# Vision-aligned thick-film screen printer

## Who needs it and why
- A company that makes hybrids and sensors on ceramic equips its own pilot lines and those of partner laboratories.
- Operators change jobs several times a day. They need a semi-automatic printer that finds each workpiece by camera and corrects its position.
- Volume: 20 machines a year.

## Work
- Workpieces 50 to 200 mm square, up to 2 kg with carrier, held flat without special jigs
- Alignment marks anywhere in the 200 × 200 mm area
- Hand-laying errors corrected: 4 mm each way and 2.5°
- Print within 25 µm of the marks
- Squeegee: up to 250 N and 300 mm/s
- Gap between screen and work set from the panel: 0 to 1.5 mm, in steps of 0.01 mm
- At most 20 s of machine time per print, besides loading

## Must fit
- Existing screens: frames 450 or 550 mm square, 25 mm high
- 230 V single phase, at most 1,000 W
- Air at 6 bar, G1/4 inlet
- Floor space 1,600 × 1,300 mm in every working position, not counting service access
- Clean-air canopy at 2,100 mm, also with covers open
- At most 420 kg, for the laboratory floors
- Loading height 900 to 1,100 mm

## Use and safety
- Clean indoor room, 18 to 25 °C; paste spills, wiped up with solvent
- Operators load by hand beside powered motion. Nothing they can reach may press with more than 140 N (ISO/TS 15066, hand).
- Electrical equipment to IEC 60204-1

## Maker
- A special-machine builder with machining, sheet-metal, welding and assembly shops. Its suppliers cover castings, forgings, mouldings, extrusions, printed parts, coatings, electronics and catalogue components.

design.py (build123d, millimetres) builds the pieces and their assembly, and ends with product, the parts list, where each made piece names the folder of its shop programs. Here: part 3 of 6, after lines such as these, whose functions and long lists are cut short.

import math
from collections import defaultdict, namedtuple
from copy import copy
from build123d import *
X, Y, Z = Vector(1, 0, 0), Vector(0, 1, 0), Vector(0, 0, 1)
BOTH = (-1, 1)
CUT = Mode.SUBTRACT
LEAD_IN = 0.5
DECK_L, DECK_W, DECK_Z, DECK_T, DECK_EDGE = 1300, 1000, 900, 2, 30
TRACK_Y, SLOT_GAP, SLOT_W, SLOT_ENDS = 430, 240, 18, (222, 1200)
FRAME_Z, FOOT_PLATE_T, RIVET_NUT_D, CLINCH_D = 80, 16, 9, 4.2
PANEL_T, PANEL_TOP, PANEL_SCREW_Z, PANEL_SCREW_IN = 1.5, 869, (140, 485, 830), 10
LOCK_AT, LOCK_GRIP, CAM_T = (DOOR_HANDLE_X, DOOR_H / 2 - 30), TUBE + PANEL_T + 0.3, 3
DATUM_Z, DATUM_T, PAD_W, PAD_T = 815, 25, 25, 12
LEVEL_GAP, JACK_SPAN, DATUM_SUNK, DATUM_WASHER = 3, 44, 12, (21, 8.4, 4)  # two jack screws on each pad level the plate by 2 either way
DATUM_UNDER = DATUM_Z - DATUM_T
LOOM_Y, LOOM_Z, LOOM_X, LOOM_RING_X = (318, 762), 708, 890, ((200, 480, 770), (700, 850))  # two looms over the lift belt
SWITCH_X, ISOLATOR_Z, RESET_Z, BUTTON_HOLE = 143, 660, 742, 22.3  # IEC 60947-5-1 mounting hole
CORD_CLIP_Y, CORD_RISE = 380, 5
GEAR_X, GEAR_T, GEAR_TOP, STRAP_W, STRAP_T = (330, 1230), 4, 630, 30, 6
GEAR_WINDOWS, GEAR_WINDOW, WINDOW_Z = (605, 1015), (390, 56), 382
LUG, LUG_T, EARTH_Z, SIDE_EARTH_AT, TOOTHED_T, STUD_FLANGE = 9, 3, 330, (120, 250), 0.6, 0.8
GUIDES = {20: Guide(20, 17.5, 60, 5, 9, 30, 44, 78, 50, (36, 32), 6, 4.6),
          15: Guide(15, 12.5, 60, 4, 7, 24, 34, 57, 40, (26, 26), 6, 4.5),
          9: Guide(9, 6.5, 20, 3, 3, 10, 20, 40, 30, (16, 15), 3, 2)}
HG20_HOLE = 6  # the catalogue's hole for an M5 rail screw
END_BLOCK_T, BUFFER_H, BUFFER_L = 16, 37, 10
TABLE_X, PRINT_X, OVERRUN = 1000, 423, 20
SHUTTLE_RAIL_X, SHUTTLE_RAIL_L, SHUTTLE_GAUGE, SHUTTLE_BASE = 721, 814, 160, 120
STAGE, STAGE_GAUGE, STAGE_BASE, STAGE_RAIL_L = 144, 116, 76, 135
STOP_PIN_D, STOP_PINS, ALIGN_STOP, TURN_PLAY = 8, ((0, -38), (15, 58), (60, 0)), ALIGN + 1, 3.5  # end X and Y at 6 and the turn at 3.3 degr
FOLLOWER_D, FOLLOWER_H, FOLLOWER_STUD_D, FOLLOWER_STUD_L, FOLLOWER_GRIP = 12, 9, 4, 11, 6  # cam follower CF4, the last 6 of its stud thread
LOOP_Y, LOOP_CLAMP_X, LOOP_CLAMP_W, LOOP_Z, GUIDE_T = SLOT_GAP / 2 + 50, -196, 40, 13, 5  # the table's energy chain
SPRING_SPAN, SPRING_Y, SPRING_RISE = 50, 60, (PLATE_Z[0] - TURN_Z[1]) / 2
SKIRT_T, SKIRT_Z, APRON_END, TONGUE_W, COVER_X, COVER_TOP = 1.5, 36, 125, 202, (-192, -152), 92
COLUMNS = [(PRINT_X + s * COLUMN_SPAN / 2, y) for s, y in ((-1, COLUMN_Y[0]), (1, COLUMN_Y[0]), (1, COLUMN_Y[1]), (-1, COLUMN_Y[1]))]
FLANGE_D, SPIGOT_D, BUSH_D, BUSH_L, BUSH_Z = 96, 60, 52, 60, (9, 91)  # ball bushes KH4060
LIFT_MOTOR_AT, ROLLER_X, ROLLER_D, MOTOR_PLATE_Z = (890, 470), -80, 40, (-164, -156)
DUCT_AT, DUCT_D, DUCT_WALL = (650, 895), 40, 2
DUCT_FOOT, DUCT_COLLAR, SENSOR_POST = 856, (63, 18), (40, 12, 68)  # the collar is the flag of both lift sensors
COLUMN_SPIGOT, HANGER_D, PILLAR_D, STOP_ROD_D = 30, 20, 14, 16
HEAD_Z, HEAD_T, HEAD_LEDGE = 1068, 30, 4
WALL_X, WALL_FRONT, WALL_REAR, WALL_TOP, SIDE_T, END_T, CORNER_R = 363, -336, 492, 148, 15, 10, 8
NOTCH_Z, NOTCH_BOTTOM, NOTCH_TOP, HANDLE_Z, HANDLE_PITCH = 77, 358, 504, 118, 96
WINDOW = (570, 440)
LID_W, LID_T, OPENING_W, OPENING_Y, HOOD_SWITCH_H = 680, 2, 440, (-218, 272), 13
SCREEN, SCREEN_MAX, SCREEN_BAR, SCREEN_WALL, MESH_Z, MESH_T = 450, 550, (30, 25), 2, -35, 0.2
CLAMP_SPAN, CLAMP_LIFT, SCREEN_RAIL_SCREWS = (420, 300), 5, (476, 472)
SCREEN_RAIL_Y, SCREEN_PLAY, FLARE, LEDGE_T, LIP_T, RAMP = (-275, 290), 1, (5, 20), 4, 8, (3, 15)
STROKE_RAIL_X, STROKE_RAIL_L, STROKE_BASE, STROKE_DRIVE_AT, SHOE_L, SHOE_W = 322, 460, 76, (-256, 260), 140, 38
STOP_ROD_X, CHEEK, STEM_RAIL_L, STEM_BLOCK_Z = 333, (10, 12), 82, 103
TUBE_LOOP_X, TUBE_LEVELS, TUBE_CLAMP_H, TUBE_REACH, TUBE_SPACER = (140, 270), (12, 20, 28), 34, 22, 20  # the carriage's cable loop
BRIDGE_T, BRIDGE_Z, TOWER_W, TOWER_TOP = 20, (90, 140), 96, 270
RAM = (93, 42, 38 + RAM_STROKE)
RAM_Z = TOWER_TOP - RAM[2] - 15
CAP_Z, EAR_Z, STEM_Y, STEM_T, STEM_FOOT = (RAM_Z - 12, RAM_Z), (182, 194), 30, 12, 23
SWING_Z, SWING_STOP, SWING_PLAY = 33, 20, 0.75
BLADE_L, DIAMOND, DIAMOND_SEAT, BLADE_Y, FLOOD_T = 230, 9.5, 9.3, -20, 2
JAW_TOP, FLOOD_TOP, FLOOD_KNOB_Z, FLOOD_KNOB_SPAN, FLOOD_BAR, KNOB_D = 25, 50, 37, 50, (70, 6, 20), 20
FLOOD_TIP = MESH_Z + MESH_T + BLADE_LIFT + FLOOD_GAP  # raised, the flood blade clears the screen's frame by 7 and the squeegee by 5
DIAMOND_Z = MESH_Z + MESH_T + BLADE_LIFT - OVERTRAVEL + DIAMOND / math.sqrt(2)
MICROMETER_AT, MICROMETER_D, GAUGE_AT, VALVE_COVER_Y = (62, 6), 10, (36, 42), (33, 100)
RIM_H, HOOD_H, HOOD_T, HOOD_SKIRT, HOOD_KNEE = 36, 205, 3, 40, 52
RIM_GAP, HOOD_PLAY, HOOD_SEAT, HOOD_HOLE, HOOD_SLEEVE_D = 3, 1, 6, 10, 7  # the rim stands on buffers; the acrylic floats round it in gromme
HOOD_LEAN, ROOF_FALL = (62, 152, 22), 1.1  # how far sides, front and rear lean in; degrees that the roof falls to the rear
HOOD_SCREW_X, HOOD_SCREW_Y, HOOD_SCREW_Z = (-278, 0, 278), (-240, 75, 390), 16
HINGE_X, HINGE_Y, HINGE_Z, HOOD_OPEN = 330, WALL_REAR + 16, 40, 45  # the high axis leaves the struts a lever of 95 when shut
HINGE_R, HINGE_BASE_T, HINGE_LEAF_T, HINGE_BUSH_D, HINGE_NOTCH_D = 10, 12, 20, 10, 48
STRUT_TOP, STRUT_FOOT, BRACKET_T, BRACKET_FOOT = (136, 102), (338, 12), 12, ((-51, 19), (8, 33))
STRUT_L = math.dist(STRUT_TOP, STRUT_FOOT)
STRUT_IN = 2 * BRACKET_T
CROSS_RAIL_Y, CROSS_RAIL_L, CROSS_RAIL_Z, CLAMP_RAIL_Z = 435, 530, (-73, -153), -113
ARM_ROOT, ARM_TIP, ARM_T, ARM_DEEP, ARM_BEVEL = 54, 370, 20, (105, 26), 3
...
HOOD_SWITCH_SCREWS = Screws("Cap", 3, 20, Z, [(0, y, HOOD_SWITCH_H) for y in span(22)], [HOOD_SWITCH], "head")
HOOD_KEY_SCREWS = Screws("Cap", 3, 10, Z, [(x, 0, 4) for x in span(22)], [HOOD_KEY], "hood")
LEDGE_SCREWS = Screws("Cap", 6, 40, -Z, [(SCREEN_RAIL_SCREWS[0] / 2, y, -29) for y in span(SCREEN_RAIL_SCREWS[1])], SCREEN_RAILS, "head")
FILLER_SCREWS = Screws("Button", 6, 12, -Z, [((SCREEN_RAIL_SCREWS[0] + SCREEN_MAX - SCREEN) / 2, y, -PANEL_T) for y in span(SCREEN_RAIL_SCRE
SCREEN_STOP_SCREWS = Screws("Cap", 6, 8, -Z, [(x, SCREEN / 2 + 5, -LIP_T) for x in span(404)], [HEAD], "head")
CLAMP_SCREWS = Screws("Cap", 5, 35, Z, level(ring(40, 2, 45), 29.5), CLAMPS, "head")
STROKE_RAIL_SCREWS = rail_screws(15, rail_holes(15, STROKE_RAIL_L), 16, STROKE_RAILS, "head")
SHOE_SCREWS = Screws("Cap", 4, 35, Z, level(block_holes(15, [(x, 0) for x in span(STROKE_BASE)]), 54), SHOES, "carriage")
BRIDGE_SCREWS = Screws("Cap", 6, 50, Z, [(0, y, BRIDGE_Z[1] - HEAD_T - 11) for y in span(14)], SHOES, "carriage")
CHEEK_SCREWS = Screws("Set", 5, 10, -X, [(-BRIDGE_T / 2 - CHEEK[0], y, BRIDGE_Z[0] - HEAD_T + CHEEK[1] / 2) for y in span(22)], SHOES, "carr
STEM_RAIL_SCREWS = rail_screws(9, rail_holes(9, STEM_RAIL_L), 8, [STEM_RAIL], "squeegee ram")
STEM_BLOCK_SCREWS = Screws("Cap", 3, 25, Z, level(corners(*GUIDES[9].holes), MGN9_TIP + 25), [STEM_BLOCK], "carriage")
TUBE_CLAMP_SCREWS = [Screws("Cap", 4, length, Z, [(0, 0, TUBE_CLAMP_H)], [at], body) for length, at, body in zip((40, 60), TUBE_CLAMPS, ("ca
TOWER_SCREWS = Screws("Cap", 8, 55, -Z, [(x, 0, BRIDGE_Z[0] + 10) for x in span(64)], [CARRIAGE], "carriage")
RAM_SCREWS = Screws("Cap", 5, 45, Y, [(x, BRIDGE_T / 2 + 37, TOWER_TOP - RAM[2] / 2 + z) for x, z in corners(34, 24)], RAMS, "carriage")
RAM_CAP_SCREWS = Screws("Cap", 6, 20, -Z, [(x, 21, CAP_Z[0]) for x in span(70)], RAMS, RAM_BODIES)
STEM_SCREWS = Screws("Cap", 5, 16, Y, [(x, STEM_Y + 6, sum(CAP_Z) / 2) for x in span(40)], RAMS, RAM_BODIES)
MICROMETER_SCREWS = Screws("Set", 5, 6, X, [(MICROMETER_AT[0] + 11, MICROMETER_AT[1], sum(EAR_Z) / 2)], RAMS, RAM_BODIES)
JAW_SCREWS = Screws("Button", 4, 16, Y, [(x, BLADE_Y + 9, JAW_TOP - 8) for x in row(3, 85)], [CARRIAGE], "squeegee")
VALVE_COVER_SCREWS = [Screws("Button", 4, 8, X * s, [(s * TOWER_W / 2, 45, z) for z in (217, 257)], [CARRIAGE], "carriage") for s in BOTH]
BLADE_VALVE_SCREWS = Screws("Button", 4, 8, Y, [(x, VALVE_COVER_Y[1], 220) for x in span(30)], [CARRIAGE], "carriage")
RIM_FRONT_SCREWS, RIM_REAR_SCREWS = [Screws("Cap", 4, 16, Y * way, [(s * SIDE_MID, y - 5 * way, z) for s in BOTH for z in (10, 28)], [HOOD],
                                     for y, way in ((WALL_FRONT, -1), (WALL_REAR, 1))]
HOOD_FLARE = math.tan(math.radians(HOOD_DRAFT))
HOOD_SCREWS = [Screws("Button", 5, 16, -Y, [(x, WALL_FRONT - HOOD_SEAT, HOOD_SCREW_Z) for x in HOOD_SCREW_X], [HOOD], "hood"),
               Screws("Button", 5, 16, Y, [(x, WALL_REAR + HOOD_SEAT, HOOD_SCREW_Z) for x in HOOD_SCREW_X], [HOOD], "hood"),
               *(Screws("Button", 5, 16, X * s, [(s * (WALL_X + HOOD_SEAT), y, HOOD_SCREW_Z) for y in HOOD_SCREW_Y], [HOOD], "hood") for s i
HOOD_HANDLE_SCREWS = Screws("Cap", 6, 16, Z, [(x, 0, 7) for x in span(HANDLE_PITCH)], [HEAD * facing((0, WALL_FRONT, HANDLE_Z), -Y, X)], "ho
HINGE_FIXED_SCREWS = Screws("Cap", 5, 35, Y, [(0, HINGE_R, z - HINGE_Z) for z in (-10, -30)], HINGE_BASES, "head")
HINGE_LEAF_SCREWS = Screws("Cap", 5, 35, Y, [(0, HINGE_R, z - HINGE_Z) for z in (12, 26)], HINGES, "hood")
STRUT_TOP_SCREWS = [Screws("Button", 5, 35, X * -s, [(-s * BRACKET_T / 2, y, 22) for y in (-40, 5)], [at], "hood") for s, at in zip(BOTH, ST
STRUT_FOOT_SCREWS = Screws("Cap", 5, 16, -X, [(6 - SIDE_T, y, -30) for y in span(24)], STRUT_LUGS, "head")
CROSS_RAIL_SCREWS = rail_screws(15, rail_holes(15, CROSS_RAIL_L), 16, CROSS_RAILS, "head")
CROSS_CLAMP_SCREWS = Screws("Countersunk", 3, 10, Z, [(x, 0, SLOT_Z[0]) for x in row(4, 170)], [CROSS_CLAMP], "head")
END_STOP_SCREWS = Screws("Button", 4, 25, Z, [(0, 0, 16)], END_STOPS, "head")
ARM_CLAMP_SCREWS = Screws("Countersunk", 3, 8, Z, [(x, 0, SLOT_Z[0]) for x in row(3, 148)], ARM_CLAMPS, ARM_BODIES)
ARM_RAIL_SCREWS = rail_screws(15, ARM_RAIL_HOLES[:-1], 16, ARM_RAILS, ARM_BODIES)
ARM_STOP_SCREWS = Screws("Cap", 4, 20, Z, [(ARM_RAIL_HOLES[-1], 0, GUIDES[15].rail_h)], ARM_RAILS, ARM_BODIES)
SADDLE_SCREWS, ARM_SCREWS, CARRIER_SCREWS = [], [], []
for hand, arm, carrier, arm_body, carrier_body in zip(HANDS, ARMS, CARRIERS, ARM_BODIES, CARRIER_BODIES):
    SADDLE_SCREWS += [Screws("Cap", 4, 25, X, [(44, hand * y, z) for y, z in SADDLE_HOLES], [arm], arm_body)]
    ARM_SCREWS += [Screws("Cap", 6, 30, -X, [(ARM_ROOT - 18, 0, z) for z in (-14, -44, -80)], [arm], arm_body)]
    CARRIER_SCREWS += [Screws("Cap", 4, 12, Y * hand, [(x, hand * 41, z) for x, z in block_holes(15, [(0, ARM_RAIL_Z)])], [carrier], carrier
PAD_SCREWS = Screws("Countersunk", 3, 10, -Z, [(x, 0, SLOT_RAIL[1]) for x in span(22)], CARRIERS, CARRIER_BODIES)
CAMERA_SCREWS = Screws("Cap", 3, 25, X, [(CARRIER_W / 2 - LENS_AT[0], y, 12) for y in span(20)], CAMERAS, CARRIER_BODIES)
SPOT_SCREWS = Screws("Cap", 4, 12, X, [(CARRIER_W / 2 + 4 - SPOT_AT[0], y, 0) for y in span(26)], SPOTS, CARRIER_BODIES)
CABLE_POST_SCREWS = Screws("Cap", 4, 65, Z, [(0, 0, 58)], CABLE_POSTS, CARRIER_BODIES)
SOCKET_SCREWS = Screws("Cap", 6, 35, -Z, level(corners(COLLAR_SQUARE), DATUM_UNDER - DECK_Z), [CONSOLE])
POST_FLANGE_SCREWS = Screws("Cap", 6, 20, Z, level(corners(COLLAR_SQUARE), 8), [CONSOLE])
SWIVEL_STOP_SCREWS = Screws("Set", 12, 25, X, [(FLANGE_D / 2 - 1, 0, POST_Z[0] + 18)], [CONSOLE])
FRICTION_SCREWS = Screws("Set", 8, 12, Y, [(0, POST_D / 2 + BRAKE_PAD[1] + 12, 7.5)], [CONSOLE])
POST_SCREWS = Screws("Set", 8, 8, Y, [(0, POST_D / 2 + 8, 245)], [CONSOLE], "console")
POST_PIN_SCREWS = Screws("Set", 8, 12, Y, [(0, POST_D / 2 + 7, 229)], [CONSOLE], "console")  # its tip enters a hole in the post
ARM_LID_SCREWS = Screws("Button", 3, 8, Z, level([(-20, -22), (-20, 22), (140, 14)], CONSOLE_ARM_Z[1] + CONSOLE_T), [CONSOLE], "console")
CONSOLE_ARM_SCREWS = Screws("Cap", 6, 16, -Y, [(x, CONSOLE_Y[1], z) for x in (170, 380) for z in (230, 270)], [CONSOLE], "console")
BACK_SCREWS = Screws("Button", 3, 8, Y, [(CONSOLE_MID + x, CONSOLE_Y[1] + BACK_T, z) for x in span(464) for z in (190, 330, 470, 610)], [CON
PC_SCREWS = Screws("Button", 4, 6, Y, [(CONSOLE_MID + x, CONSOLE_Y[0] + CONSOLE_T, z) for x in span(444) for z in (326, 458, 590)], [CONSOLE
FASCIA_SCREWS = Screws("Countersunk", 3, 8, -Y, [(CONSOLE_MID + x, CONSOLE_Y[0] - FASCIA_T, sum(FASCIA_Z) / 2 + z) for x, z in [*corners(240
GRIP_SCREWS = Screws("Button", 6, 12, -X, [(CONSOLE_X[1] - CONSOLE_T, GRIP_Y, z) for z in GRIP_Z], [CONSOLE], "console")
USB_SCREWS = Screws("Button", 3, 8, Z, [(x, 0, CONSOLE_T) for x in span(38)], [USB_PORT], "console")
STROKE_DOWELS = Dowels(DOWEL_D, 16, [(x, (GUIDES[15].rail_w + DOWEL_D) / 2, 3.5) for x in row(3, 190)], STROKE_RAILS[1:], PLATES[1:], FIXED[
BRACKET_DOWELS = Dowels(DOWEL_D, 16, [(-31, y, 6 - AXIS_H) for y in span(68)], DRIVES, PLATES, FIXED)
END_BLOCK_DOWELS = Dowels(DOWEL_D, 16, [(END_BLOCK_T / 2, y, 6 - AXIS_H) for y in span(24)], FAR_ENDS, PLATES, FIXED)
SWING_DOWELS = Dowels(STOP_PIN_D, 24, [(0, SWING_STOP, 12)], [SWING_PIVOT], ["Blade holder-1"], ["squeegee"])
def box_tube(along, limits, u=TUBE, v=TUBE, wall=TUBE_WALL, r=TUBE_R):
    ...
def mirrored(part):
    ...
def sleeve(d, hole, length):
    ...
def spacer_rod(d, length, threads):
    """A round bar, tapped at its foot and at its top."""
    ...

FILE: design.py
def make_lift_motor_plate():
    with BuildPart() as p:
        block((-108, 62), 142, MOTOR_PLATE_Z, 10)
        bore(38.3, Z, MOTOR_PLATE_Z)
        slot(10.4, Z, MOTOR_PLATE_Z, (ROLLER_X - 10, 0), (ROLLER_X + 10, 0))
        HANGER_FOOT_SCREWS.clearance()
        LIFT_MOTOR_SCREWS.tapped()
    return p.part


def make_cable_duct():
    return sleeve(DUCT_D, DUCT_D - 2 * DUCT_WALL, HEAD_Z + HEAD_T - DUCT_FOOT)


def make_sensor_post():
    with BuildPart() as p:
        block(*SENSOR_POST[:2], (0, SENSOR_POST[2]))
        LIFT_POST_SCREWS.tapped()
        SENSOR_SCREWS.on(LIFT_POST, 2, 8).tapped()
    return p.part


# ---------------------------------------------------------------- head

def make_head_plate():
    with BuildPart() as p:
        block(2 * (WALL_X + HEAD_LEDGE), (WALL_FRONT - HEAD_LEDGE, WALL_REAR + HEAD_LEDGE), (0, HEAD_T), 4)
        block(*WINDOW, (0, HEAD_T), 20, mode=CUT)
        bore(COLUMN_SPIGOT, Z, (0, 8), *[(x - PRINT_X, y - TRACK_Y) for x, y in COLUMNS], lead=LEAD_IN)
        bore(DUCT_D + 0.1, Z, (0, HEAD_T), (DUCT_AT[0] - PRINT_X, DUCT_AT[1] - TRACK_Y), lead=LEAD_IN)
        for screws in (COLUMN_SCREWS, WALL_SCREWS, PILLAR_SCREWS):
            screws.on(HEAD).clearance(sunk=12)
        for screws, sets in ((LEDGE_SCREWS, ()), (STROKE_RAIL_SCREWS, ()), (BRACKET_SCREWS, [1]), (END_BLOCK_SCREWS, [1]),
                             (BUFFER_SCREWS, [4, 5]), (SENSOR_SCREWS, [3, 4]), (DUCT_SCREWS, ()), (EARTH_SCREWS, [1]), (TUBE_CLAMP_SCREWS[1], ())):
            screws.on(HEAD, *sets).tapped()
        for dowels, k in ((STROKE_DOWELS, 0), (BRACKET_DOWELS, 1), (END_BLOCK_DOWELS, 1)):
            dowels.on(HEAD, k).reamed()
        x, y, _ = SCREEN_STOP_SCREWS.seats[1].position  # room for the tips of the screen's stops, in both of their places
        bore(CLEARANCE[8], Z, (0, 4), *[(s * (x + more), y + more) for s in BOTH for more in (0, (SCREEN_MAX - SCREEN) / 2)])
        FILLER_SCREWS.on(HEAD).tapped(past=4)  # with the fillers off, these take the rails for the largest screen
    return p.part


def make_window_filler():  # keeps fingers from the stroke screw
    with BuildPart() as p:
        block((SCREEN / 2 + 26, WINDOW[0] / 2 + 20), SCREEN + 50, (-PANEL_T, 0), 3)
        FILLER_SCREWS.clearance()
    return p.part


def side_wall(s):
    with BuildPart() as p:
        block((s * (WALL_X - SIDE_T), s * WALL_X), (WALL_FRONT + END_T, WALL_REAR - END_T), (HEAD_T, WALL_TOP))
        for screws in (WALL_SCREWS, FRONT_WALL_SCREWS, REAR_WALL_SCREWS):
            screws.on(HEAD).tapped()
        STRUT_FOOT_SCREWS.on(HEAD).clearance(sunk=8)
        if s > 0:
            for screws in (CROSS_RAIL_SCREWS, CROSS_CLAMP_SCREWS, END_STOP_SCREWS):
                screws.on(HEAD).tapped()
    return p.part


def make_left_wall():
    return side_wall(-1)


def make_right_wall():
    return side_wall(1)


def end_plate(face, inward, zs):
    """A front or rear plate of head or rim, with the two upright edges of its face rounded."""
    back = face + inward * END_T
    prism(Z, zs, [(-WALL_X, face, CORNER_R), (WALL_X, face, CORNER_R), (WALL_X, back), (-WALL_X, back)])


def make_front_wall():
    with BuildPart() as p:
        end_plate(WALL_FRONT, 1, (HEAD_T, WALL_TOP))
        prism(Y, (WALL_FRONT, 0), [(-NOTCH_TOP / 2, WALL_TOP), (-NOTCH_BOTTOM / 2, NOTCH_Z, 7), (NOTCH_BOTTOM / 2, NOTCH_Z, 7), (NOTCH_TOP / 2, WALL_TOP)], CUT)
        FRONT_WALL_SCREWS.clearance()
        STOP_ROD_SCREWS.on(HEAD).clearance()
    return p.part


def make_rear_wall():
    with BuildPart() as p:
        end_plate(WALL_REAR, -1, (HEAD_T, WALL_TOP))
        REAR_WALL_SCREWS.clearance()
        HINGE_FIXED_SCREWS.on(HEAD).tapped()
    return p.part


def make_pillar():
    return spacer_rod(PILLAR_D, WALL_TOP - LID_T - HEAD_T, (6, 5))


def make_stop_rod():
    return spacer_rod(STOP_ROD_D, -STROKE_CLEAR - WALL_FRONT - END_T, (5, 5))


def make_inner_cover():
    ys, zs = (WALL_FRONT + END_T + 2, WALL_REAR - END_T - 2), (WALL_TOP - LID_T, WALL_TOP)
    with BuildPart() as p:
        block(LID_W - 6 * LID_T, ys, zs)
        for s in BOTH:
            flange(Vector(s * LID_W / 2, sum(ys) / 2, WALL_TOP), ys[1] - ys[0], X * s, -Z, 16, LID_T)
        block(OPENING_W, OPENING_Y, zs, 40, mode=CUT)
        bore(7, Z, zs, (SWITCH_LEAD.X - PRINT_X, SWITCH_LEAD.Y - TRACK_Y))
        LID_SCREWS.on(HEAD).clearance()
        HOOD_SWITCH_SCREWS.on(HEAD).drill(CLINCH_D, 0, -20)
    return p.part


def screen_rail(s):  # the ledge runs forward as a rest; ledge, wall and lip each have a lead-in
    edge, (front, rear), (wide, long), low = SCREEN / 2, SCREEN_RAIL_Y, FLARE, MESH_Z - LEDGE_T
    wall, mouth, lip = s * (edge + SCREEN_PLAY), s * (edge + SCREEN_PLAY + wide), front + 2 * long + 10
    with BuildPart() as p:
        block((s * (edge - 35), s * (edge + 25)), SCREEN_RAIL_Y, (low, 0))
        block((0, s * (edge - 10)), SCREEN_RAIL_Y, (low, -LIP_T), mode=CUT)
        prism(Z, (MESH_Z, 0), [(0, front), (mouth, front), (mouth, front + long, 9), (wall, front + 2 * long), (wall, lip, 9), (0, lip)], CUT)
        prism(X, (0, wall), [(front, MESH_Z), (rear, MESH_Z), (rear, -LIP_T), (lip + 3 + long, -LIP_T), (lip + 3, wide - LIP_T, 12), (front, wide - LIP_T)], CUT)
        prism(X, (0, mouth), [(front, MESH_Z - RAMP[0]), (front + RAMP[1], MESH_Z), (front, MESH_Z)], CUT)
        bore(13, Z, (0, -LIP_T), *corners(*CLAMP_SPAN))
        LEDGE_SCREWS.on(HEAD).clearance(sunk=12)
        CLAMP_SCREWS.on(HEAD).tapped(past=2.5)
        for size in (SCREEN, SCREEN_MAX):  # a hole for the stop of each size of screen
            SCREEN_STOP_SCREWS.on(HEAD * Pos(0, (SCREEN - size) / 2, 0)).tapped()
    return p.part


def make_left_screen_rail():
    return screen_rail(-1)


def make_right_screen_rail():
    return screen_rail(1)


def make_screen_bar():
    (w, h), half = SCREEN_BAR, SCREEN / 2
    with BuildPart() as p:
        box_tube(X, SCREEN, w, h, SCREEN_WALL, SCREEN_WALL)
        prism(Z, h, [(-half, -w / 2), (half, -w / 2), (half - w, w / 2), (w - half, w / 2)], Mode.INTERSECT)
    return p.part


# ---------------------------------------------------------------- squeegee carriage

def make_shoe():
    seat = BRIDGE_Z[0] - HEAD_T
    with BuildPart() as p:
        block(SHOE_L, SHOE_W, (GUIDES[15].high, seat), 2)
        for xs in ((-BRIDGE_T / 2 - CHEEK[0], -BRIDGE_T / 2 - 0.3), (BRIDGE_T / 2, BRIDGE_T / 2 + CHEEK[0])):  # cheeks that keep the bridge square
            block(xs, SHOE_W, (seat, seat + CHEEK[1]))
        CHEEK_SCREWS.tapped()
        SHOE_SCREWS.clearance(sunk=10)
        BRIDGE_SCREWS.tapped()
        FLAG_SCREWS.on(SHOES[0], 1).tapped()
    return p.part


def make_bridge():
    with BuildPart() as p:
        block(2 * STROKE_RAIL_X + 29, BRIDGE_T, BRIDGE_Z)
        for screws in (BRIDGE_SCREWS, NUT_BLOCK_SCREWS[1], TOWER_SCREWS, STEM_BLOCK_SCREWS):
            screws.on(CARRIAGE).clearance(sunk=12)
        TUBE_CLAMP_SCREWS[0].on(CARRIAGE).tapped()
    return p.part


def make_tower():
    with BuildPart() as p:
        block(RAM[0], BRIDGE_T, (BRIDGE_Z[1], TOWER_TOP), 2, Y)
        TOWER_SCREWS.tapped()
        RAM_SCREWS.tapped(past=BRIDGE_T)
    return p.part


def make_ram_cap():  # its raised ear holds the micrometer over the bridge
    (x, y), near = MICROMETER_AT, BRIDGE_T / 2 + 2
    with BuildPart() as p:
        prism(Z, (CAP_Z[0], EAR_Z[1]), [(-45, near), (x - 9, near, 4.5), (x - 9, y - 11, 3), (x + 12, y - 11, 3), (x + 12, STEM_Y, 3), (-45, STEM_Y)])
        block((-45, x - 14), (0, STEM_Y), (CAP_Z[1], EAR_Z[1]), mode=CUT)
        block((0, x + 12), (y - 11, near), (CAP_Z[0], EAR_Z[0]), mode=CUT)
        bore(MICROMETER_D, Z, EAR_Z[::-1], MICROMETER_AT, lead=LEAD_IN)
        RAM_CAP_SCREWS.clearance()
        STEM_SCREWS.tapped()
        MICROMETER_SCREWS.tapped()
    return p.part


def stem_blank(foot):
    prism(Y, (STEM_Y, STEM_Y + STEM_T), symmetric([(foot / 2, STEM_FOOT, 4), (foot / 2, 80, 12), (45, 112, 6), (45, RAM_Z)]))
    STEM_SCREWS.clearance(sunk=10)


def make_squeegee_stem():
    with BuildPart() as p:
        stem_blank(40)
        bore(SHOULDER_D, Y, (STEM_Y + STEM_T, STEM_Y), (0, SWING_Z), lead=LEAD_IN)  # pivot
        bore(STOP_PIN_D + 2 * SWING_PLAY, Y, (STEM_Y + STEM_T, STEM_Y), (0, SWING_Z + SWING_STOP))  # ends the swing, and bears the holder while its knob is out
        STEM_RAIL_SCREWS.on(RAMS[0]).tapped()
    return p.part


def make_stem_pad():  # leads the squeegee's drag into its guide on the bridge
    with BuildPart() as p:
        block(GUIDES[9].steel, 24, (GUIDES[9].high, STEM_Y - BRIDGE_T / 2), 2)
        STEM_BLOCK_SCREWS.clearance()
    return p.part


def make_flood_stem():
    with BuildPart() as p:
        stem_blank(FLOOD_BAR[0])
        block(RAM[0], (STEM_Y, STEM_Y + FLOOD_T), (STEM_FOOT, FLOOD_TOP), mode=CUT)  # this shoulder squares the blade
        bore(CLEARANCE[5], Y, (STEM_Y, STEM_Y + STEM_T), *FLOOD_KNOBS)
    return p.part


def make_flood_bar():  # two thumb screws draw it against the blade
    length, t, high = FLOOD_BAR
    with BuildPart() as p:
        block(length, t, high)
        bore(5, Y, t, *[(x, 0) for x, _ in FLOOD_KNOBS])
    return p.part


def diamond(size, mode=Mode.ADD):
    half = size / math.sqrt(2)
    prism(X, BLADE_L, [(BLADE_Y - half, DIAMOND_Z), (BLADE_Y, DIAMOND_Z - half), (BLADE_Y + half, DIAMOND_Z), (BLADE_Y, DIAMOND_Z + half)], mode)


def blade_seat():
    """The vee that squeezes a side corner of the squeegee, with a land under it."""
    diamond(DIAMOND_SEAT, CUT)
    block(BLADE_L, (BLADE_Y - 4.6, BLADE_Y + 4.6), (DIAMOND_Z - 5, DIAMOND_Z), mode=CUT)


def make_blade_holder():
    back = HOLDER_BACK
    with BuildPart() as p:
        block(BLADE_L, (back, BLADE_Y), (DIAMOND_Z - 2.8, JAW_TOP))
        prism(Y, (back, BLADE_Y + 3), symmetric([(BLADE_L / 2, JAW_TOP), (BLADE_L / 2, SWING_Z, 3), (14, SWING_Z + SWING_STOP + 10, 10)]))
        blade_seat()
        bore(10, Y, (back, 0), (0, SWING_Z))
        SWING_DOWELS.on(CARRIAGE).reamed()
        JAW_SCREWS.tapped(past=5)
    return p.part


def make_blade_jaw():
    with BuildPart() as p:
        block(BLADE_L, (BLADE_Y, BLADE_Y + 9), (DIAMOND_Z - 2.8, JAW_TOP - 0.3))
        block(BLADE_L, (BLADE_Y, BLADE_Y + 0.6), (DIAMOND_Z - 5, JAW_TOP - 4), mode=CUT)  # leaves a heel, so that the screws take up a thin strip
        blade_seat()
        JAW_SCREWS.clearance()
    return p.part


def make_squeegee():
    with BuildPart() as p:
        block(BLADE_L, DIAMOND, DIAMOND)
    return p.part


def make_flood_blade(stock=0):  # both long edges are ground; it hooks over the slackened thumb screws
    ys, top = (STEM_Y, STEM_Y + FLOOD_T), FLOOD_TOP + stock
    with BuildPart() as p:
        prism(Y, ys, symmetric([(BLADE_L / 2, FLOOD_TIP - stock, 2), (BLADE_L / 2, 27, 3), (50, top, 6)]))
        for x, z in FLOOD_KNOBS:
            slot(CLEARANCE[5], Y, ys, (x, z), (x + 12, z))
            slot(CLEARANCE[5], Y, ys, (x + 12, z), (x + 12, top + 5))
    return p.part


def make_valve_cover():
    (y0, y1), (z0, z1) = VALVE_COVER_Y, (172, TOWER_TOP - 3)
    with BuildPart() as p:
        block(TOWER_W - 6 * SKIRT_T, (y1 - SKIRT_T, y1), (z0, z1))
        for s in BOTH:
            flange(Vector(s * TOWER_W / 2, y1, (z0 + z1) / 2), z1 - z0, X * s, -Y, y1 - y0, SKIRT_T)
        for screws in (*VALVE_COVER_SCREWS, BLADE_VALVE_SCREWS):
            screws.clearance()
    return p.part


# ---------------------------------------------------------------- hood

def make_front_rim():
    gap, slope = 1.5, (NOTCH_TOP - NOTCH_BOTTOM) / 2 / (WALL_TOP - NOTCH_Z)
    low, foot = NOTCH_Z - WALL_TOP + gap, NOTCH_BOTTOM / 2 - gap / 2
    with BuildPart() as p:
        end_plate(WALL_FRONT, 1, (low, RIM_H))
        for s in BOTH:  # leaves the tongue that fills the front wall's notch
            prism(Y, (WALL_FRONT, 0), [(s * WALL_X, RIM_GAP), (s * (foot + slope * (RIM_GAP - low)), RIM_GAP, 7), (s * foot, low, 5.5), (0, low), (0, low - 1), (s * WALL_X, low - 1)], CUT)
        RIM_FRONT_SCREWS.clearance(sunk=10)
        for screws in (HOOD_SCREWS[0], HOOD_HANDLE_SCREWS, HOOD_KEY_SCREWS):
            screws.on(HOOD).tapped()
    return p.part


def make_rear_rim():
    with BuildPart() as p:
        end_plate(WALL_REAR, -1, (RIM_GAP, RIM_H))
        RIM_REAR_SCREWS.clearance(sunk=10)
        HOOD_SCREWS[1].tapped()
        HINGE_LEAF_SCREWS.on(HOOD).tapped()
    return p.part


def make_side_rim():
    with BuildPart() as p:
        block(SIDE_T, (WALL_FRONT + END_T, WALL_REAR - END_T), (RIM_GAP, RIM_H))
        for screws in (RIM_FRONT_SCREWS, RIM_REAR_SCREWS):
            screws.on(SIDE_RIMS[1]).tapped()
        for screws in (HOOD_SCREWS[3], STRUT_TOP_SCREWS[1]):
            screws.on(SIDE_RIMS[1]).tapped(past=8)
    return p.part


def hood_shape(skin, drop=0):
    """The hood's shape, skin outside the rim: a drafted skirt, a round knee, leaning faces and a round crown."""
    def section(z, side, front, rear, r):
        y0, y1 = WALL_FRONT + front, WALL_REAR - rear
        fall = ROOF_FALL * min(1, max(0, (z - 2 * HOOD_SKIRT) / (2 * HOOD_SKIRT)))
        with BuildSketch(Pos(0, (y0 + y1) / 2, z) * Rot(-fall, 0, 0)) as sketch:
            RectangleRounded(2 * (WALL_X - side), y1 - y0, r)
        return sketch.sketch.face()

    def mix(a, b, t):
        return [u + (v - u) * t for u, v in zip(a, b)]

    def blend(a, corner, b):
        return [mix(mix(a, corner, k / 4), mix(corner, b, k / 4), k / 4) for k in range(5)]

    def upright(z):
        return [z, *[(z - RIM_H) * HOOD_FLARE - skin] * 3, CORNER_R + skin - (z - RIM_H) * HOOD_FLARE]

    def leaning(t, rise):
        slopes = [math.atan2(lean, climb) for lean in HOOD_LEAN]
        return [HOOD_KNEE + t * climb + rise, *(t * lean - (skin - rise * math.sin(a)) / math.cos(a) for lean, a in zip(HOOD_LEAN, slopes)), CORNER_R + skin + 34 * t]

    climb = HOOD_H - HOOD_T - HOOD_KNEE
    skirt, low, high = upright(HOOD_SKIRT), leaning(0.12, skin / 3), leaning(0.8, skin / 3)
    roof = [HOOD_H - HOOD_T + skin, *(lean + 34 for lean in HOOD_LEAN), 16]
    with BuildPart() as p:
        for rows in ([upright(-drop), skirt], blend(skirt, upright(HOOD_KNEE + skin / 5), low), [low, high], blend(high, leaning(1, skin), roof)):
            loft([section(*r) for r in rows])
    return p.part


def make_hood():
    with BuildPart() as p:
        add(hood_shape(HOOD_PLAY + HOOD_T))
        add(hood_shape(HOOD_PLAY, drop=4), mode=CUT)
        for screws in HOOD_SCREWS:
            screws.on(HOOD).drill(HOOD_HOLE, 1, -screws.length)
        bore(HINGE_NOTCH_D, Y, (WALL_REAR - 2, HINGE_Y), *[(s * HINGE_X, HOOD_SCREW_Z - 1) for s in BOTH])  # the hinges pass through to the rim
    return p.part


def hinge_block(t, foot, screws):
    """A lug about the hinge's axis, with a foot that reaches forward between two heights over the walls."""
    (low, top), face, r = [z - HINGE_Z for z in foot], WALL_REAR - HINGE_Y, HINGE_R
    prism(X, t, [(face, low), (r, low, 2), (r, r, r - 0.5), (-r, r, r - 0.5), (-r, top, 4.5), (face, top)])
    screws.clearance()


def make_hinge_base():
    with BuildPart() as p:
        hinge_block(HINGE_BASE_T, (-38, -3), HINGE_FIXED_SCREWS)
        bore(HINGE_BUSH_D, X, HINGE_BASE_T, lead=LEAD_IN)
    return p.part


def make_hinge_leaf():
    with BuildPart() as p:
        hinge_block(HINGE_LEAF_T, (RIM_GAP + 2, RIM_H - 3), HINGE_LEAF_SCREWS)
        bore(6, X, HINGE_LEAF_T)
    return p.part


def symmetric(half):
    return half + [(-p[0], *p[1:]) for p in half[::-1]]


def make_strut_bracket():
    z, ((front, _), (low, top)) = STRUT_TOP[1], BRACKET_FOOT
    with BuildPart() as p:
        prism(X, BRACKET_T, [(front, low, 3), (24, low, 3), (24, 60, 6), (8, z + 10, 8), (-30, z + 10, 4), (front + 10, 90, 4), (front + 10, top, 4.5), (front, top, 3)])
        bore(6, X, BRACKET_T, (0, z))
        STRUT_TOP_SCREWS[0].clearance()
    return p.part


def make_strut_spacer():
    with BuildPart() as p:
        block(BRACKET_T, *BRACKET_FOOT)
        STRUT_TOP_SCREWS[0].clearance()
    return p.part


def make_strut_lug():
    z = STRUT_FOOT[1]
    with BuildPart() as p:
        prism(X, (0, STRUT_IN), symmetric([(22, -42, 4), (22, -12, 4), (9, z + 10, 7)]))
        block((7.5, STRUT_IN), 44, (-42, 2), mode=CUT)
        block((0, 1.5), 44, (0, RIM_H), mode=CUT)  # clears the rim
        bore(6, X, (0, STRUT_IN), (0, z))
        STRUT_FOOT_SCREWS.tapped()
    return p.part


# ---------------------------------------------------------------- camera arms

def slot_rail_section():
    (w, h), (floor, lip) = SLOT_RAIL, SLOT_Z
    half = [(w / 2, 0), (w / 2, h - 1), (w / 2 - 1, h), (SLOT_MOUTH / 2, h), (SLOT_MOUTH / 2, lip), (SLOT_ROOM / 2, lip), (SLOT_ROOM / 2, floor)]
    return symmetric(half)


def slot_rail(length, screws):
    with BuildPart() as p:
        prism(X, length, slot_rail_section())
        screws.clearance()
    return p.part


def make_cross_clamp_rail():
    return slot_rail(CROSS_RAIL_L, CROSS_CLAMP_SCREWS)


def make_arm_clamp_rail():
    return slot_rail(ARM_TIP - ARM_ROOT, ARM_CLAMP_SCREWS)


def make_end_stop():
    with BuildPart() as p:
        block(10, 98, (0, 16), 1.5)
        END_STOP_SCREWS.clearance()
    return p.part

def make_front_arm_saddle():
    (low, top), y1, back = ARM_SADDLE_Z, ARM_T / 2, 15
    ys = (y1 - ARM_SADDLE_W, y1)
    with BuildPart() as p:
        prism(X, (back, ARM_ROOT), [(ys[0], low), (y1, low), (y1, top), (ys[0] + 7, top), (ys[0], top - 7)])
        prism(Y, ys, [(ARM_ROOT - ARM_BEVEL, top), (ARM_ROOT, top), (ARM_ROOT, top - ARM_BEVEL)], CUT)
        block((SLOT_RAIL[1], back), ys, tuple(CLAMP_RAIL_Z + z for z in span(SLOT_RAIL[0])))
        for z in CROSS_RAIL_Z:
            block((0, GUIDES[15].high), ys, (z - 19, z + 17.5), mode=CUT)
        bore(5.5, X, (0, ARM_ROOT), (-y1, CLAMP_RAIL_Z))
        bore(11, X, (ARM_ROOT, ARM_ROOT - LEVER_SUNK), (-y1, CLAMP_RAIL_Z))
        SADDLE_SCREWS[0].clearance(sunk=12)
        ARM_SCREWS[0].clearance(sunk=30)
    return p.part


def make_rear_arm_saddle():
    return mirrored(make_front_arm_saddle())


def make_front_arm():
    with BuildPart() as p:
        prism(Y, ARM_T, [(ARM_ROOT, 0), (ARM_ROOT, -ARM_DEEP[0]), (ARM_TIP, -ARM_DEEP[1], 3), (ARM_TIP, 0)])
        for s in BOTH:
            prism(Z, (-ARM_DEEP[0], 0), [(ARM_TIP - ARM_BEVEL, s * ARM_T / 2), (ARM_TIP, s * ARM_T / 2), (ARM_TIP, s * (ARM_T / 2 - ARM_BEVEL))], CUT)
        for d, x, z in ARM_HOLES:
            bore(d, Y, ARM_T, (x, z))
        for screws in (ARM_SCREWS[0], ARM_CLAMP_SCREWS, ARM_RAIL_SCREWS, ARM_STOP_SCREWS):
            screws.on(ARMS[0], 0).tapped()
    return p.part


def make_rear_arm():
    return mirrored(make_front_arm())


def make_front_carrier():
    half, web, low = CARRIER_W / 2, ARM_T / 2 + GUIDES[15].high, -31
    with BuildPart() as p:
        prism(X, CARRIER_W, [(CARRIER_NOSE, PAD_TOP), (web, PAD_TOP, 6.5), (web, low), (CARRIER_REACH, low), (CARRIER_REACH, CARRIER_TOP), (CARRIER_NOSE, CARRIER_TOP)])
        chamfer(p.edges().filter_by(Axis.Z).group_by(Axis.Y)[0], CARRIER_BEVEL)
        block((-half, LENS_AT[0] + 20), (web + 11.5, CARRIER_REACH), (low, CARRIER_TOP), mode=CUT)
        bore(5.5, Z, (0, CARRIER_TOP))
        bore(11, Z, (CARRIER_TOP, CARRIER_TOP - LEVER_SUNK))
        CARRIER_SCREWS[0].clearance(sunk=CARRIER_REACH)
        CAMERA_SCREWS.on(CARRIERS[0], 0).clearance()
        for screws in (PAD_SCREWS, SPOT_SCREWS, CABLE_POST_SCREWS):
            screws.on(CARRIERS[0], 0).tapped()
    return p.part


def make_rear_carrier():
    return mirrored(make_front_carrier())


def make_clamp_pad():
    with BuildPart() as p:
        block(PAD_L, 27, (3, PAD_TOP), 1)
        block(PAD_L, SLOT_RAIL[0] + 0.6, (0, SLOT_RAIL[1]), mode=CUT)
        bore(5.5, Z, (0, PAD_TOP))
        PAD_SCREWS.clearance()
    return p.part


def make_cable_post():
    return sleeve(*CABLE_POST)


def make_cable_holder():
    zs = (CABLE_POST[2], CABLE_POST[2] + 16)
    with BuildPart() as p:
        block((-6, 40), 12, zs, 1.5)
        slot(5, Z, zs, (LENS_AT[1] - CABLE_POST_AT[1], 0), (45, 0))
        CABLE_POST_SCREWS.clearance(sunk=5)
    return p.part


# ---------------------------------------------------------------- console

def make_post_socket():
    low = DATUM_Z - DECK_Z
    with BuildPart() as p:
        turned((0, low), (FLANGE_D - 1, low), (FLANGE_D, low + LEAD_IN), (FLANGE_D, -DECK_T - LEAD_IN), (FLANGE_D - 1, -DECK_T), (0, -DECK_T))
        bore(POST_D + 0.3, Z, (-DECK_T, POST_Z[0]), lead=LEAD_IN)
        bore(38, Z, (low, 0))
        SWIVEL_STOP_SCREWS.tapped()
        SOCKET_SCREWS.tapped()
        POST_FLANGE_SCREWS.tapped()
    return p.part


def make_post_flange():
    with BuildPart() as p:
        turned((0, 0), (FLANGE_D + 2, 0), (FLANGE_D + 2, 14), (FLANGE_D, 15), (0, 15))
        bore(POST_D + 0.3, Z, (15, 0), lead=LEAD_IN)
        POST_FLANGE_SCREWS.clearance(sunk=10)
        FRICTION_SCREWS.tapped()
    return p.part


def make_post():
    with BuildPart() as p:
        rod(POST_D, Z, POST_Z)
        bore(POST_D - 2 * POST_WALL, Z, POST_Z)
        flanks = [Vector(r, side * SWIVEL_STOP_SCREWS.d / 2).rotate(Axis.Z, -turn) for side, turn, rs in ((-1, SWIVEL[1], (10, 45)), (1, SWIVEL[0], (45, 10))) for r in rs]
        prism(Z, (POST_Z[0] + 11, POST_Z[0] + 25), [(v.X, v.Y) for v in flanks], CUT)  # window for the stop screw, which also holds the post down
        POST_PIN_SCREWS.drill(8.2, 0, -POST_D / 3)
    return p.part


def make_brake_pad():
    with BuildPart() as p:
        rod(BRAKE_PAD[0], Z, (0, BRAKE_PAD[1]))
    return p.part


def console_arm_plan(end, zs):
    face = CONSOLE_Y[1] + BACK_T
    with BuildSketch(across(Z, zs[0])) as sketch:
        Circle(POST_D / 2 + 8)
        with Locations((0, face)):
            RectangleRounded(end, CONSOLE_ARM_T, 3, align=Align.MIN)
        fillet([v for v in sketch.vertices() if 10 < v.X < 50 and abs(v.Y - face - CONSOLE_ARM_T / 2) > CONSOLE_ARM_T / 2 - 0.01], 11)
    extrude(sketch.sketch, zs[1] - zs[0])


def make_console_arm():
    (low, top), (x, z) = CONSOLE_ARM_Z, CONSOLE_PORT
    with BuildPart() as p:
        console_arm_plan(400, CONSOLE_ARM_Z)
        bore(POST_D + 0.1, Z, (low, POST_Z[1]), lead=LEAD_IN)
        bore(48, Z, CONSOLE_ARM_Z)
        slot(18, Z, (top, POST_Z[1] + 2), (0, 14), (x, 14))
        block((x - 18, x + 18), (-20, 23), (POST_Z[1] + 2, top), 9, mode=CUT)
        for screws in (POST_SCREWS, POST_PIN_SCREWS, ARM_LID_SCREWS, CONSOLE_ARM_SCREWS):
            screws.tapped()
    return p.part


def make_console_arm_lid():
    with BuildPart() as p:
        console_arm_plan(148, (CONSOLE_ARM_Z[1], CONSOLE_ARM_Z[1] + CONSOLE_T))
        ARM_LID_SCREWS.clearance()
    return p.part


def make_console_back():
    ys = (CONSOLE_Y[1], CONSOLE_Y[1] + BACK_T)
    with BuildPart() as p:
        block(CONSOLE_X, ys, CONSOLE_Z, 3, Y)
        bore(CAMERA_PORT_D, Y, ys, CAMERA_PORT)
        slot(22, Y, ys, *[(CONSOLE_PORT[0] + x, CONSOLE_PORT[1]) for x in span(8)])
        with BuildSketch(across(Y, ys[0])):
            with Locations(*[(CONSOLE_MID + x, z) for x in row(12, 16) for z in (185, 600)]):
                SlotOverall(40, 5, rotation=90)
        extrude(amount=BACK_T, dir=Y, mode=CUT)
        CONSOLE_ARM_SCREWS.clearance()
        BACK_SCREWS.clearance()
    return p.part


def make_console_box():
    (x0, x1), (y0, y1), (z0, z1), t = CONSOLE_X, CONSOLE_Y, CONSOLE_Z, CONSOLE_T
    back = CONSOLE_R + 2 * t
    with BuildPart() as p:
        pan((CONSOLE_MID, y0, (z0 + z1) / 2), X, Z, Y, (x1 - x0, z1 - z0), y1 - y0, t, CONSOLE_R)
        for x, s in zip(CONSOLE_X, BOTH):  # return flanges for the back
            block((x, x - s * t), (y1 - back, y1), CONSOLE_Z, mode=CUT)
            flange(Vector(x, y1, (z0 + z1) / 2), z1 - z0 - 2 * back, Y, X * -s, 17, t, CONSOLE_R)
        block(tuple(CONSOLE_MID + x for x in span(PC_BODY[0] + 2)), (y0, y0 + t), tuple(sum(BEZEL_Z) / 2 + z for z in span(PC_BODY[1] + 2)), 3, Y, CUT)
        bore(BUTTON_HOLE, Y, (y0, y0 + t), STOP_AT)
        bore(BUTTON_HOLE, Z, (z1, z1 - t), BEACON_AT)
        bore(12.5, Z, (z0, z0 + t), (CONSOLE_MID, y0 + 18))
        for screws in (PC_SCREWS, GRIP_SCREWS, USB_SCREWS):
            screws.on(CONSOLE).clearance()
        for screws in (BACK_SCREWS, FASCIA_SCREWS):
            screws.drill(CLINCH_D, 0, -screws.length)
    return p.part


def make_fascia():
    ys = (CONSOLE_Y[0] - FASCIA_T, CONSOLE_Y[0])
    with BuildPart() as p:
        block(tuple(CONSOLE_MID + x for x in span(BEZEL_W)), ys, FASCIA_Z, 2, Y)
        bore(BUTTON_HOLE, Y, ys, STOP_AT)
        for x in row(3, SEAM_PITCH):
            prism(Z, (FASCIA_Z[0] + SEAM_END, FASCIA_Z[1]), [(CONSOLE_MID + x + u * SEAM_DEPTH, ys[0] + v * SEAM_DEPTH) for u, v in ((-1, 0), (1, 0), (0, 1))], CUT)
        FASCIA_SCREWS.clearance()
    return p.part


# ---------------------------------------------------------------- bought: fasteners and fittings

def make_screw(kind, d, length):
    tip = [(0, -length), (0.8 * d, -length), (d, 0.1 * d - length)]
    wide, high = HEADS[kind][d] if kind != "Set" else (d, 0)
    with BuildPart() as p:
        if kind == "Cap":
            turned(*tip, (d, 0), (wide, 0), (wide, 0.9 * high), (0.9 * wide, high), (0, high))
        elif kind == "Button":
            with BuildSketch(Plane.XZ):
                with BuildLine():
                    Polyline((0.22 * wide, high), (0, high), *[(x / 2, z) for x, z in tip], (d / 2, 0), (wide / 2, 0), (wide / 2, 0.15 * high))
                    RadiusArc((0.22 * wide, high), (wide / 2, 0.15 * high), 0.6 * wide)
                make_face()
            revolve(axis=Axis.Z)
        elif kind == "Countersunk":
            turned(*tip, (d, -high), (wide, 0), (0, 0))
        else:
            turned(*tip, (d, 0), (0, 0))
        top = high if kind in ("Cap", "Button") else 0
        hexagon({"Cap": KEY[d], "Set": d / 2}.get(kind, 0.8 * KEY[d]), Z, (top, top - (0.55 if kind == "Cap" else 0.35) * d), CUT)
    return p.part


def screw_size(name):
    kind, _, size = name.split()
    return kind, *map(int, size[1:].split("x"))


def nut(d, flats, high):
    with BuildPart() as p:
        hexagon(flats, Z, (0, high))
        bore(d, Z, (0, high))
    return p.part


def make_foot_nut():
    return nut(16, 24, 14.8)


def make_gland_nut():
    return nut(16, 24, 8)


def make_roller_nut():
    return nut(10, 16, 8.4)


def make_ring_nut():
    return nut(22, 27, 6)


def make_follower_nut():
    return nut(FOLLOWER_STUD_D, 7, 3.2)


def make_datum_washer():
    return sleeve(*DATUM_WASHER)


def make_dowel(d, length):
    with BuildPart() as p:
        turned((0, 0), (0.8 * d, 0), (d + DOWEL_TIGHT, 0.1 * d), (d + DOWEL_TIGHT, length - 0.1 * d), (0.8 * d, length), (0, length))
    return p.part


def thumb_screw(seat, *shank):
    """A knurled head on a collar that starts at seat; the knurl is left off"""
    with BuildPart() as p:
        turned(*shank, (12, seat), (12, seat + 7), (KNOB_D, seat + 7, 0.5), (KNOB_D, seat + 12, 0.5), (0, seat + 12))
    return p.part


def make_squeegee_knob():
    return thumb_screw(SHOULDER_L, (0, -11), (5, -11), (6, -10.5), (6, 0), (7.96, 0), (7.96, SHOULDER_L))


def make_flood_knob():
    return thumb_screw(0, (0, -20), (4, -20), (5, -19.5), (5, 0))


def make_thread_insert():
    return sleeve(10, 6, 12)


def make_duct_collar():
    with BuildPart() as p:
        add(sleeve(DUCT_COLLAR[0], DUCT_D + 0.04, DUCT_COLLAR[1]))
        DUCT_COLLAR_SCREWS.tapped()
    return p.part


def make_shoulder_screw():
    with BuildPart() as p:
        turned((0, -11), (5, -11), (6, -10.5), (6, 0), (7.96, 0), (7.96, SHOULDER_L), (13, SHOULDER_L), (13, SHOULDER_L + 5.5), (0, SHOULDER_L + 5.5))
        hexagon(4, Z, (SHOULDER_L + 2.5, SHOULDER_L + 6), CUT)
    return p.part


def make_rivet_nut():  # drawn without its flush head and the bulge behind the wall
    with BuildPart() as p:
        turned((6.4, 0), (RIVET_NUT_D, 0), (RIVET_NUT_D, -11), (6, -11), (6, -4), (6.4, -4))
    return p.part


def clinch_nut(shank):
    with BuildPart() as p:
        turned((3, -shank), (CLINCH_D, -shank), (CLINCH_D, 0), (6.3, 0), (6.3, 1.5), (3, 1.5))
    return p.part


def make_clinch_nut():
    return clinch_nut(0.9)


def make_deck_clinch_nut():  # harder than the stainless deck
    return clinch_nut(1.4)


def make_earth_stud():
    with BuildPart() as p:
        turned((0, 0), (6.5, 0), (6.5, STUD_FLANGE), (5, STUD_FLANGE), (5, 10), (0, 10))
    return p.part


def make_lock_body():
    with BuildPart() as p:
        turned((14.06, -18), (22, -18), (22, 0), (28, 0), (27, 5, 1.5), (18.06, 5), (18.06, -4), (14.06, -4))
    return p.part


def make_lock_spindle():  # takes a square key of 8
    with BuildPart() as p:
        turned((0, -LOCK_GRIP), (14, -LOCK_GRIP), (14, -20), (18, -20), (18, -18.05), (14, -18.05), (14, -4), (18, -4), (18, -2), (0, -2))
        block(8, 8, (-LOCK_GRIP - CAM_T + 0.3, 4.5))
        CAM_SCREWS.tapped()
    return p.part


def make_lock_cam():
    with BuildPart() as p:
        block((-9, 45), 18, (-LOCK_GRIP - CAM_T, -LOCK_GRIP), 4)
        block(8.04, 8.04, (-LOCK_GRIP - CAM_T, -LOCK_GRIP), mode=CUT)
    return p.part


def make_spring_post():
    with BuildPart() as p:
        turned((0, -6), (4, -6), (4, 0), (4.4, 0), (4.4, SPRING_RISE - 0.7), (3, SPRING_RISE - 0.7), (3, SPRING_RISE + 0.7), (4.4, SPRING_RISE + 0.7), (4.4, 8), (0, 8))
        hexagon(7, Z, (0, 1.8))
    return p.part


def make_turn_spring():  # keeps the cam follower on one flank of the fork
    half, r, coils = SPRING_SPAN / 2 - 4, 3, 26
    with BuildPart() as p:
        with BuildLine():
            coil = Helix(2 * half / coils, 2 * half, r, center=(0, 0, -half))
        with BuildSketch(Plane(coil @ 0, z_dir=coil % 0)):
            Circle(0.5)
        sweep(is_frenet=True)
        for s in BOTH:
            block((r - 0.3, r + 0.3), 0.6, (s * (half - 0.3), s * (half + r)))
            with Locations(Plane((0, 0, s * (half + r)), z_dir=Y)):
                Torus(r, 0.5)
    return p.part


def make_cord_clip():
    with BuildPart() as p:
        block((-3, 15), 10, (0, 1.5))
        rod(9.6, Y, 10, (0, CORD_RISE))
        bore(8, Y, 10, (0, CORD_RISE))
        CORD_CLIP_SCREWS.clearance()
    return p.part


def make_loop_clamp():  # drawn without its strain relief
    with BuildPart() as p:
        block(12, LOOP_CLAMP_W, (0, 2 * LOOP_Z), 2)
        bore(18, X, 12, (0, LOOP_Z))
        LOOP_CLAMP_SCREWS[0].clearance(sunk=10)
    return p.part


def make_loom_ring():
    deep = DATUM_UNDER - LOOM_Z + 4
    with BuildPart() as p:
        block(10, 56, (0, deep + 3), 6, X)
        block(10, 50, (3, deep), 3, X, CUT)
        block((0, 22), 16, (0, 3), 2)
        LOOM_RING_SCREWS.clearance()
    return p.part


def make_holder_tie():  # the ties along the free leads are left off
    with BuildPart() as p:
        block(18, 14, 2.5, 1)
        block((8, 12), 4, 4.5, 1)
        block(16, 12, 5, mode=CUT)
    return p.part


def make_tube_clamp():
    with BuildPart() as p:
        block((-TUBE_REACH - 6, 6), 14, (0, TUBE_CLAMP_H), 2)
        bore(6, Y, 14, *[(-TUBE_REACH, z) for z in TUBE_LEVELS])
        TUBE_CLAMP_SCREWS[0].clearance()
    return p.part


def make_tube_spacer():
    return sleeve(12, CLEARANCE[4], TUBE_SPACER)


def make_edge_trim():
    length, high = GEAR_WINDOW
    with BuildPart() as p:
        for grow, zs, mode in ((0, (-GEAR_T, 0), Mode.ADD), (4, (0, 1.5), Mode.ADD), (4, (-GEAR_T - 1.5, -GEAR_T), Mode.ADD), (-4, (-GEAR_T - 1.5, 1.5), CUT)):
            with BuildSketch(across(Z, zs[0])):
                SlotOverall(length + grow, high + grow)
            extrude(amount=zs[1] - zs[0], mode=mode)
    return p.part


def make_levelling_foot():
    with BuildPart() as p:
        turned((0, 0), (80, 0), (80, 8, 2), (30, 20), (16, 20), (16, 105), (0, 105))
        hexagon(17, Z, (20, 30))
    return p.part


def bow_handle():
    half = HANDLE_PITCH / 2
    with BuildPart() as p:
        prism(Y, 24, [(-half - 12, 0), (half + 12, 0), (half + 12, 40, 16), (-half - 12, 40, 16)])
        prism(Y, 24, [(12 - half, 0), (half - 12, 0), (half - 8, 31, 9), (8 - half, 31, 9)], CUT)
        fillet([e for e in p.edges() if abs(e.center().Y) > 11 and e.center().Z > 1], 3)
    return p.part


def make_bow_handle():
    with BuildPart() as p:
        add(bow_handle())
        bore(6, Z, (0, 15), *[(x, 0) for x in span(HANDLE_PITCH)])
    return p.part


def make_hood_handle():
    with BuildPart() as p:
        add(bow_handle())
        HOOD_HANDLE_SCREWS.clearance(sunk=40)
    return p.part


def make_console_handle():
    half = (GRIP_Z[1] - GRIP_Z[0]) / 2
    with BuildPart() as p:
        with BuildLine(Plane.XZ):
            FilletPolyline((-half, 0), (-half, 44), (half, 44), (half, 0), radius=22)
        with BuildSketch(Plane((-half, 0, 0))):
            Ellipse(8, 11)
        sweep()
        bore(6, Z, (0, 14), (-half, 0), (half, 0))
    return p.part


def make_door_catch():
    with BuildPart() as p:
        block(60, (0, 14), (0, 20), 1)
        CATCH_SCREWS.clearance()
    return p.part


def make_cable_gland():
    with BuildPart() as p:
        turned((0, -8), (16, -8), (16, 0), (15.2, 0), (15.2, 5.5), (21.2, 5.5), (21.2, 19), (15.2, 25), (0, 25))
        hexagon(19, Z, (0, 3.5))
        bore(9, Z, (-8, 25))
    return p.part


def make_air_inlet():  # G1/4 bulkhead union
    with BuildPart() as p:
        rod(16, Z, (-20, 0))
        hexagon(22, Z, (0, 14))
        bore(13.157, Z, (14, 2))
        bore(8, Z, (14, -20))
    return p.part


def grommet(d, hole, t):
    with BuildPart() as p:
        turned((d, -t - 2), (hole + 4, -t - 2), (hole + 4, -t), (hole, -t), (hole, 0), (hole + 4, 0), (hole + 2, 2), (d, 2))
    return p.part


def make_duct_grommet():
    return grommet(DUCT_D + 0.4, DUCT_D + 4, DECK_T)


def make_console_grommet():
    return grommet(13, CAMERA_PORT_D, BACK_T)


def make_switch_grommet():
    return grommet(4, 7, LID_T)


def make_buffer():
    with BuildPart() as p:
        turned((0, -10), (5, -10), (5, 0), (15, 0), (15, BUFFER_L, 2), (0, BUFFER_L))
    return p.part


def make_hinge_bush():
    return sleeve(HINGE_BUSH_D + 0.04, SHOULDER_D + 0.02, HINGE_BASE_T)


def make_hood_buffer():
    with BuildPart() as p:
        turned((0, 0), (12, 0), (10, -RIM_GAP), (0, -RIM_GAP))
    return p.part


def make_hood_grommet():
    lip, flange_d = (HOOD_SEAT - HOOD_T) / 2 - 0.2, HOOD_HOLE + 3
    with BuildPart() as p:
        turned((HOOD_SLEEVE_D, 0), (flange_d, 0), (flange_d, lip), (HOOD_HOLE, lip), (HOOD_HOLE, HOOD_SEAT - lip), (flange_d, HOOD_SEAT - lip),
               (flange_d - 1, HOOD_SEAT), (HOOD_SLEEVE_D, HOOD_SEAT))
    return p.part


def make_hood_sleeve():  # takes the screw's load past the acrylic
    return sleeve(HOOD_SLEEVE_D, 5.2, HOOD_SEAT)


def make_strut_rod():
    with BuildPart() as p:
        rod(16, X, 12)
        rod(8, Z, (6, STRUT_L - 70))
        rod(14.9, Z, (STRUT_L - 70, STRUT_L - 55))
        bore(8.04, X, 12)
    return p.part


def make_strut_tube():
    gland = STRUT_L - 70 - STRUT_STROKE
    with BuildPart() as p:
        turned((0, gland - 14), (18, gland - 14, 2), (18, STRUT_L - 42, 3), (10, STRUT_L - 42), (10, STRUT_L - 5), (0, STRUT_L - 5))
        rod(16, X, 12, (0, STRUT_L))
        bore(15, Z, (gland, STRUT_L - 50))
        bore(8.06, Z, (0, gland))
        bore(8.04, X, 12, (0, STRUT_L))
    return p.part


def clamp_lever(stud):
    with BuildPart() as p:
        turned((0, -stud), (5, -stud), (5, 0), (10, 0), (10, 4), (14, 4), (13, 23, 2), (0, 23))
        with BuildSketch(Plane((3, 0, 17), x_dir=Y, z_dir=X)):
            RectangleRounded(11, 11, 2.5)
        with BuildSketch(Plane((47, 0, 32), x_dir=Y, z_dir=X)):
            RectangleRounded(7, 7, 2.5)
        loft()
    return p.part


def make_arm_lever():
    return clamp_lever(50)


def make_camera_lever():
    return clamp_lever(20)


def make_slot_nut():
    with BuildPart() as p:
        block(16, SLOT_ROOM - 0.6, (SLOT_Z[0] + 0.6, SLOT_Z[1]))
        bore(5, Z, SLOT_Z)
    return p.part


# ---------------------------------------------------------------- bought: guides, screws, bearings, motors

def rail_section(guide, play=0):
    w, h = guide.rail_w / 2 + play, guide.rail_h
    half = [(w, 0), (w, 0.5 * h + play), (w - 0.1 * h, 0.6 * h + play), (w - 0.1 * h, 0.7 * h - play), (w, 0.8 * h - play), (w, h + play)]
    return symmetric(half)


def guide_rail(size, length, screws):
    with BuildPart() as p:
        prism(X, length, rail_section(GUIDES[size]))
        screws.clearance(sunk=10)
    return p.part


def guide_block(size, with_caps=True):
    g = GUIDES[size]
    with BuildPart() as p:
        block(g.steel, g.wide, (g.under, g.high))
        if with_caps:
            block(g.long, g.wide - 1, (g.under, g.high - 0.5))
        prism(X, g.long, rail_section(g, 0.04), CUT)
        bore(g.screw, Z, (g.high, g.high - g.depth), *corners(*g.holes))
    return p.part


def block_end(xs):
    g = GUIDES[15]
    with BuildPart() as p:
        block(xs, g.wide - 0.6, (g.under, g.high - 0.5), 1.5, X)
        prism(X, xs, rail_section(g, 0.1), CUT)
    return p.part


def make_shuttle_rail():
    with BuildPart() as p:
        add(guide_rail(20, SHUTTLE_RAIL_L, SHUTTLE_RAIL_SCREWS))
        SHUTTLE_RAIL_SCREWS.drill(HG20_HOLE, 0, -GUIDES[20].seat)
    return p.part


def make_stroke_rail():
    return guide_rail(15, STROKE_RAIL_L, STROKE_RAIL_SCREWS)


def make_cross_rail():
    return guide_rail(15, CROSS_RAIL_L, CROSS_RAIL_SCREWS)


def make_arm_rail():
    with BuildPart() as p:
        add(guide_rail(15, ARM_RAIL_L, ARM_RAIL_SCREWS))
        ARM_STOP_SCREWS.clearance()
    return p.part


def make_stage_rail():
    return guide_rail(9, STAGE_RAIL_L, STAGE_RAIL_SCREWS)
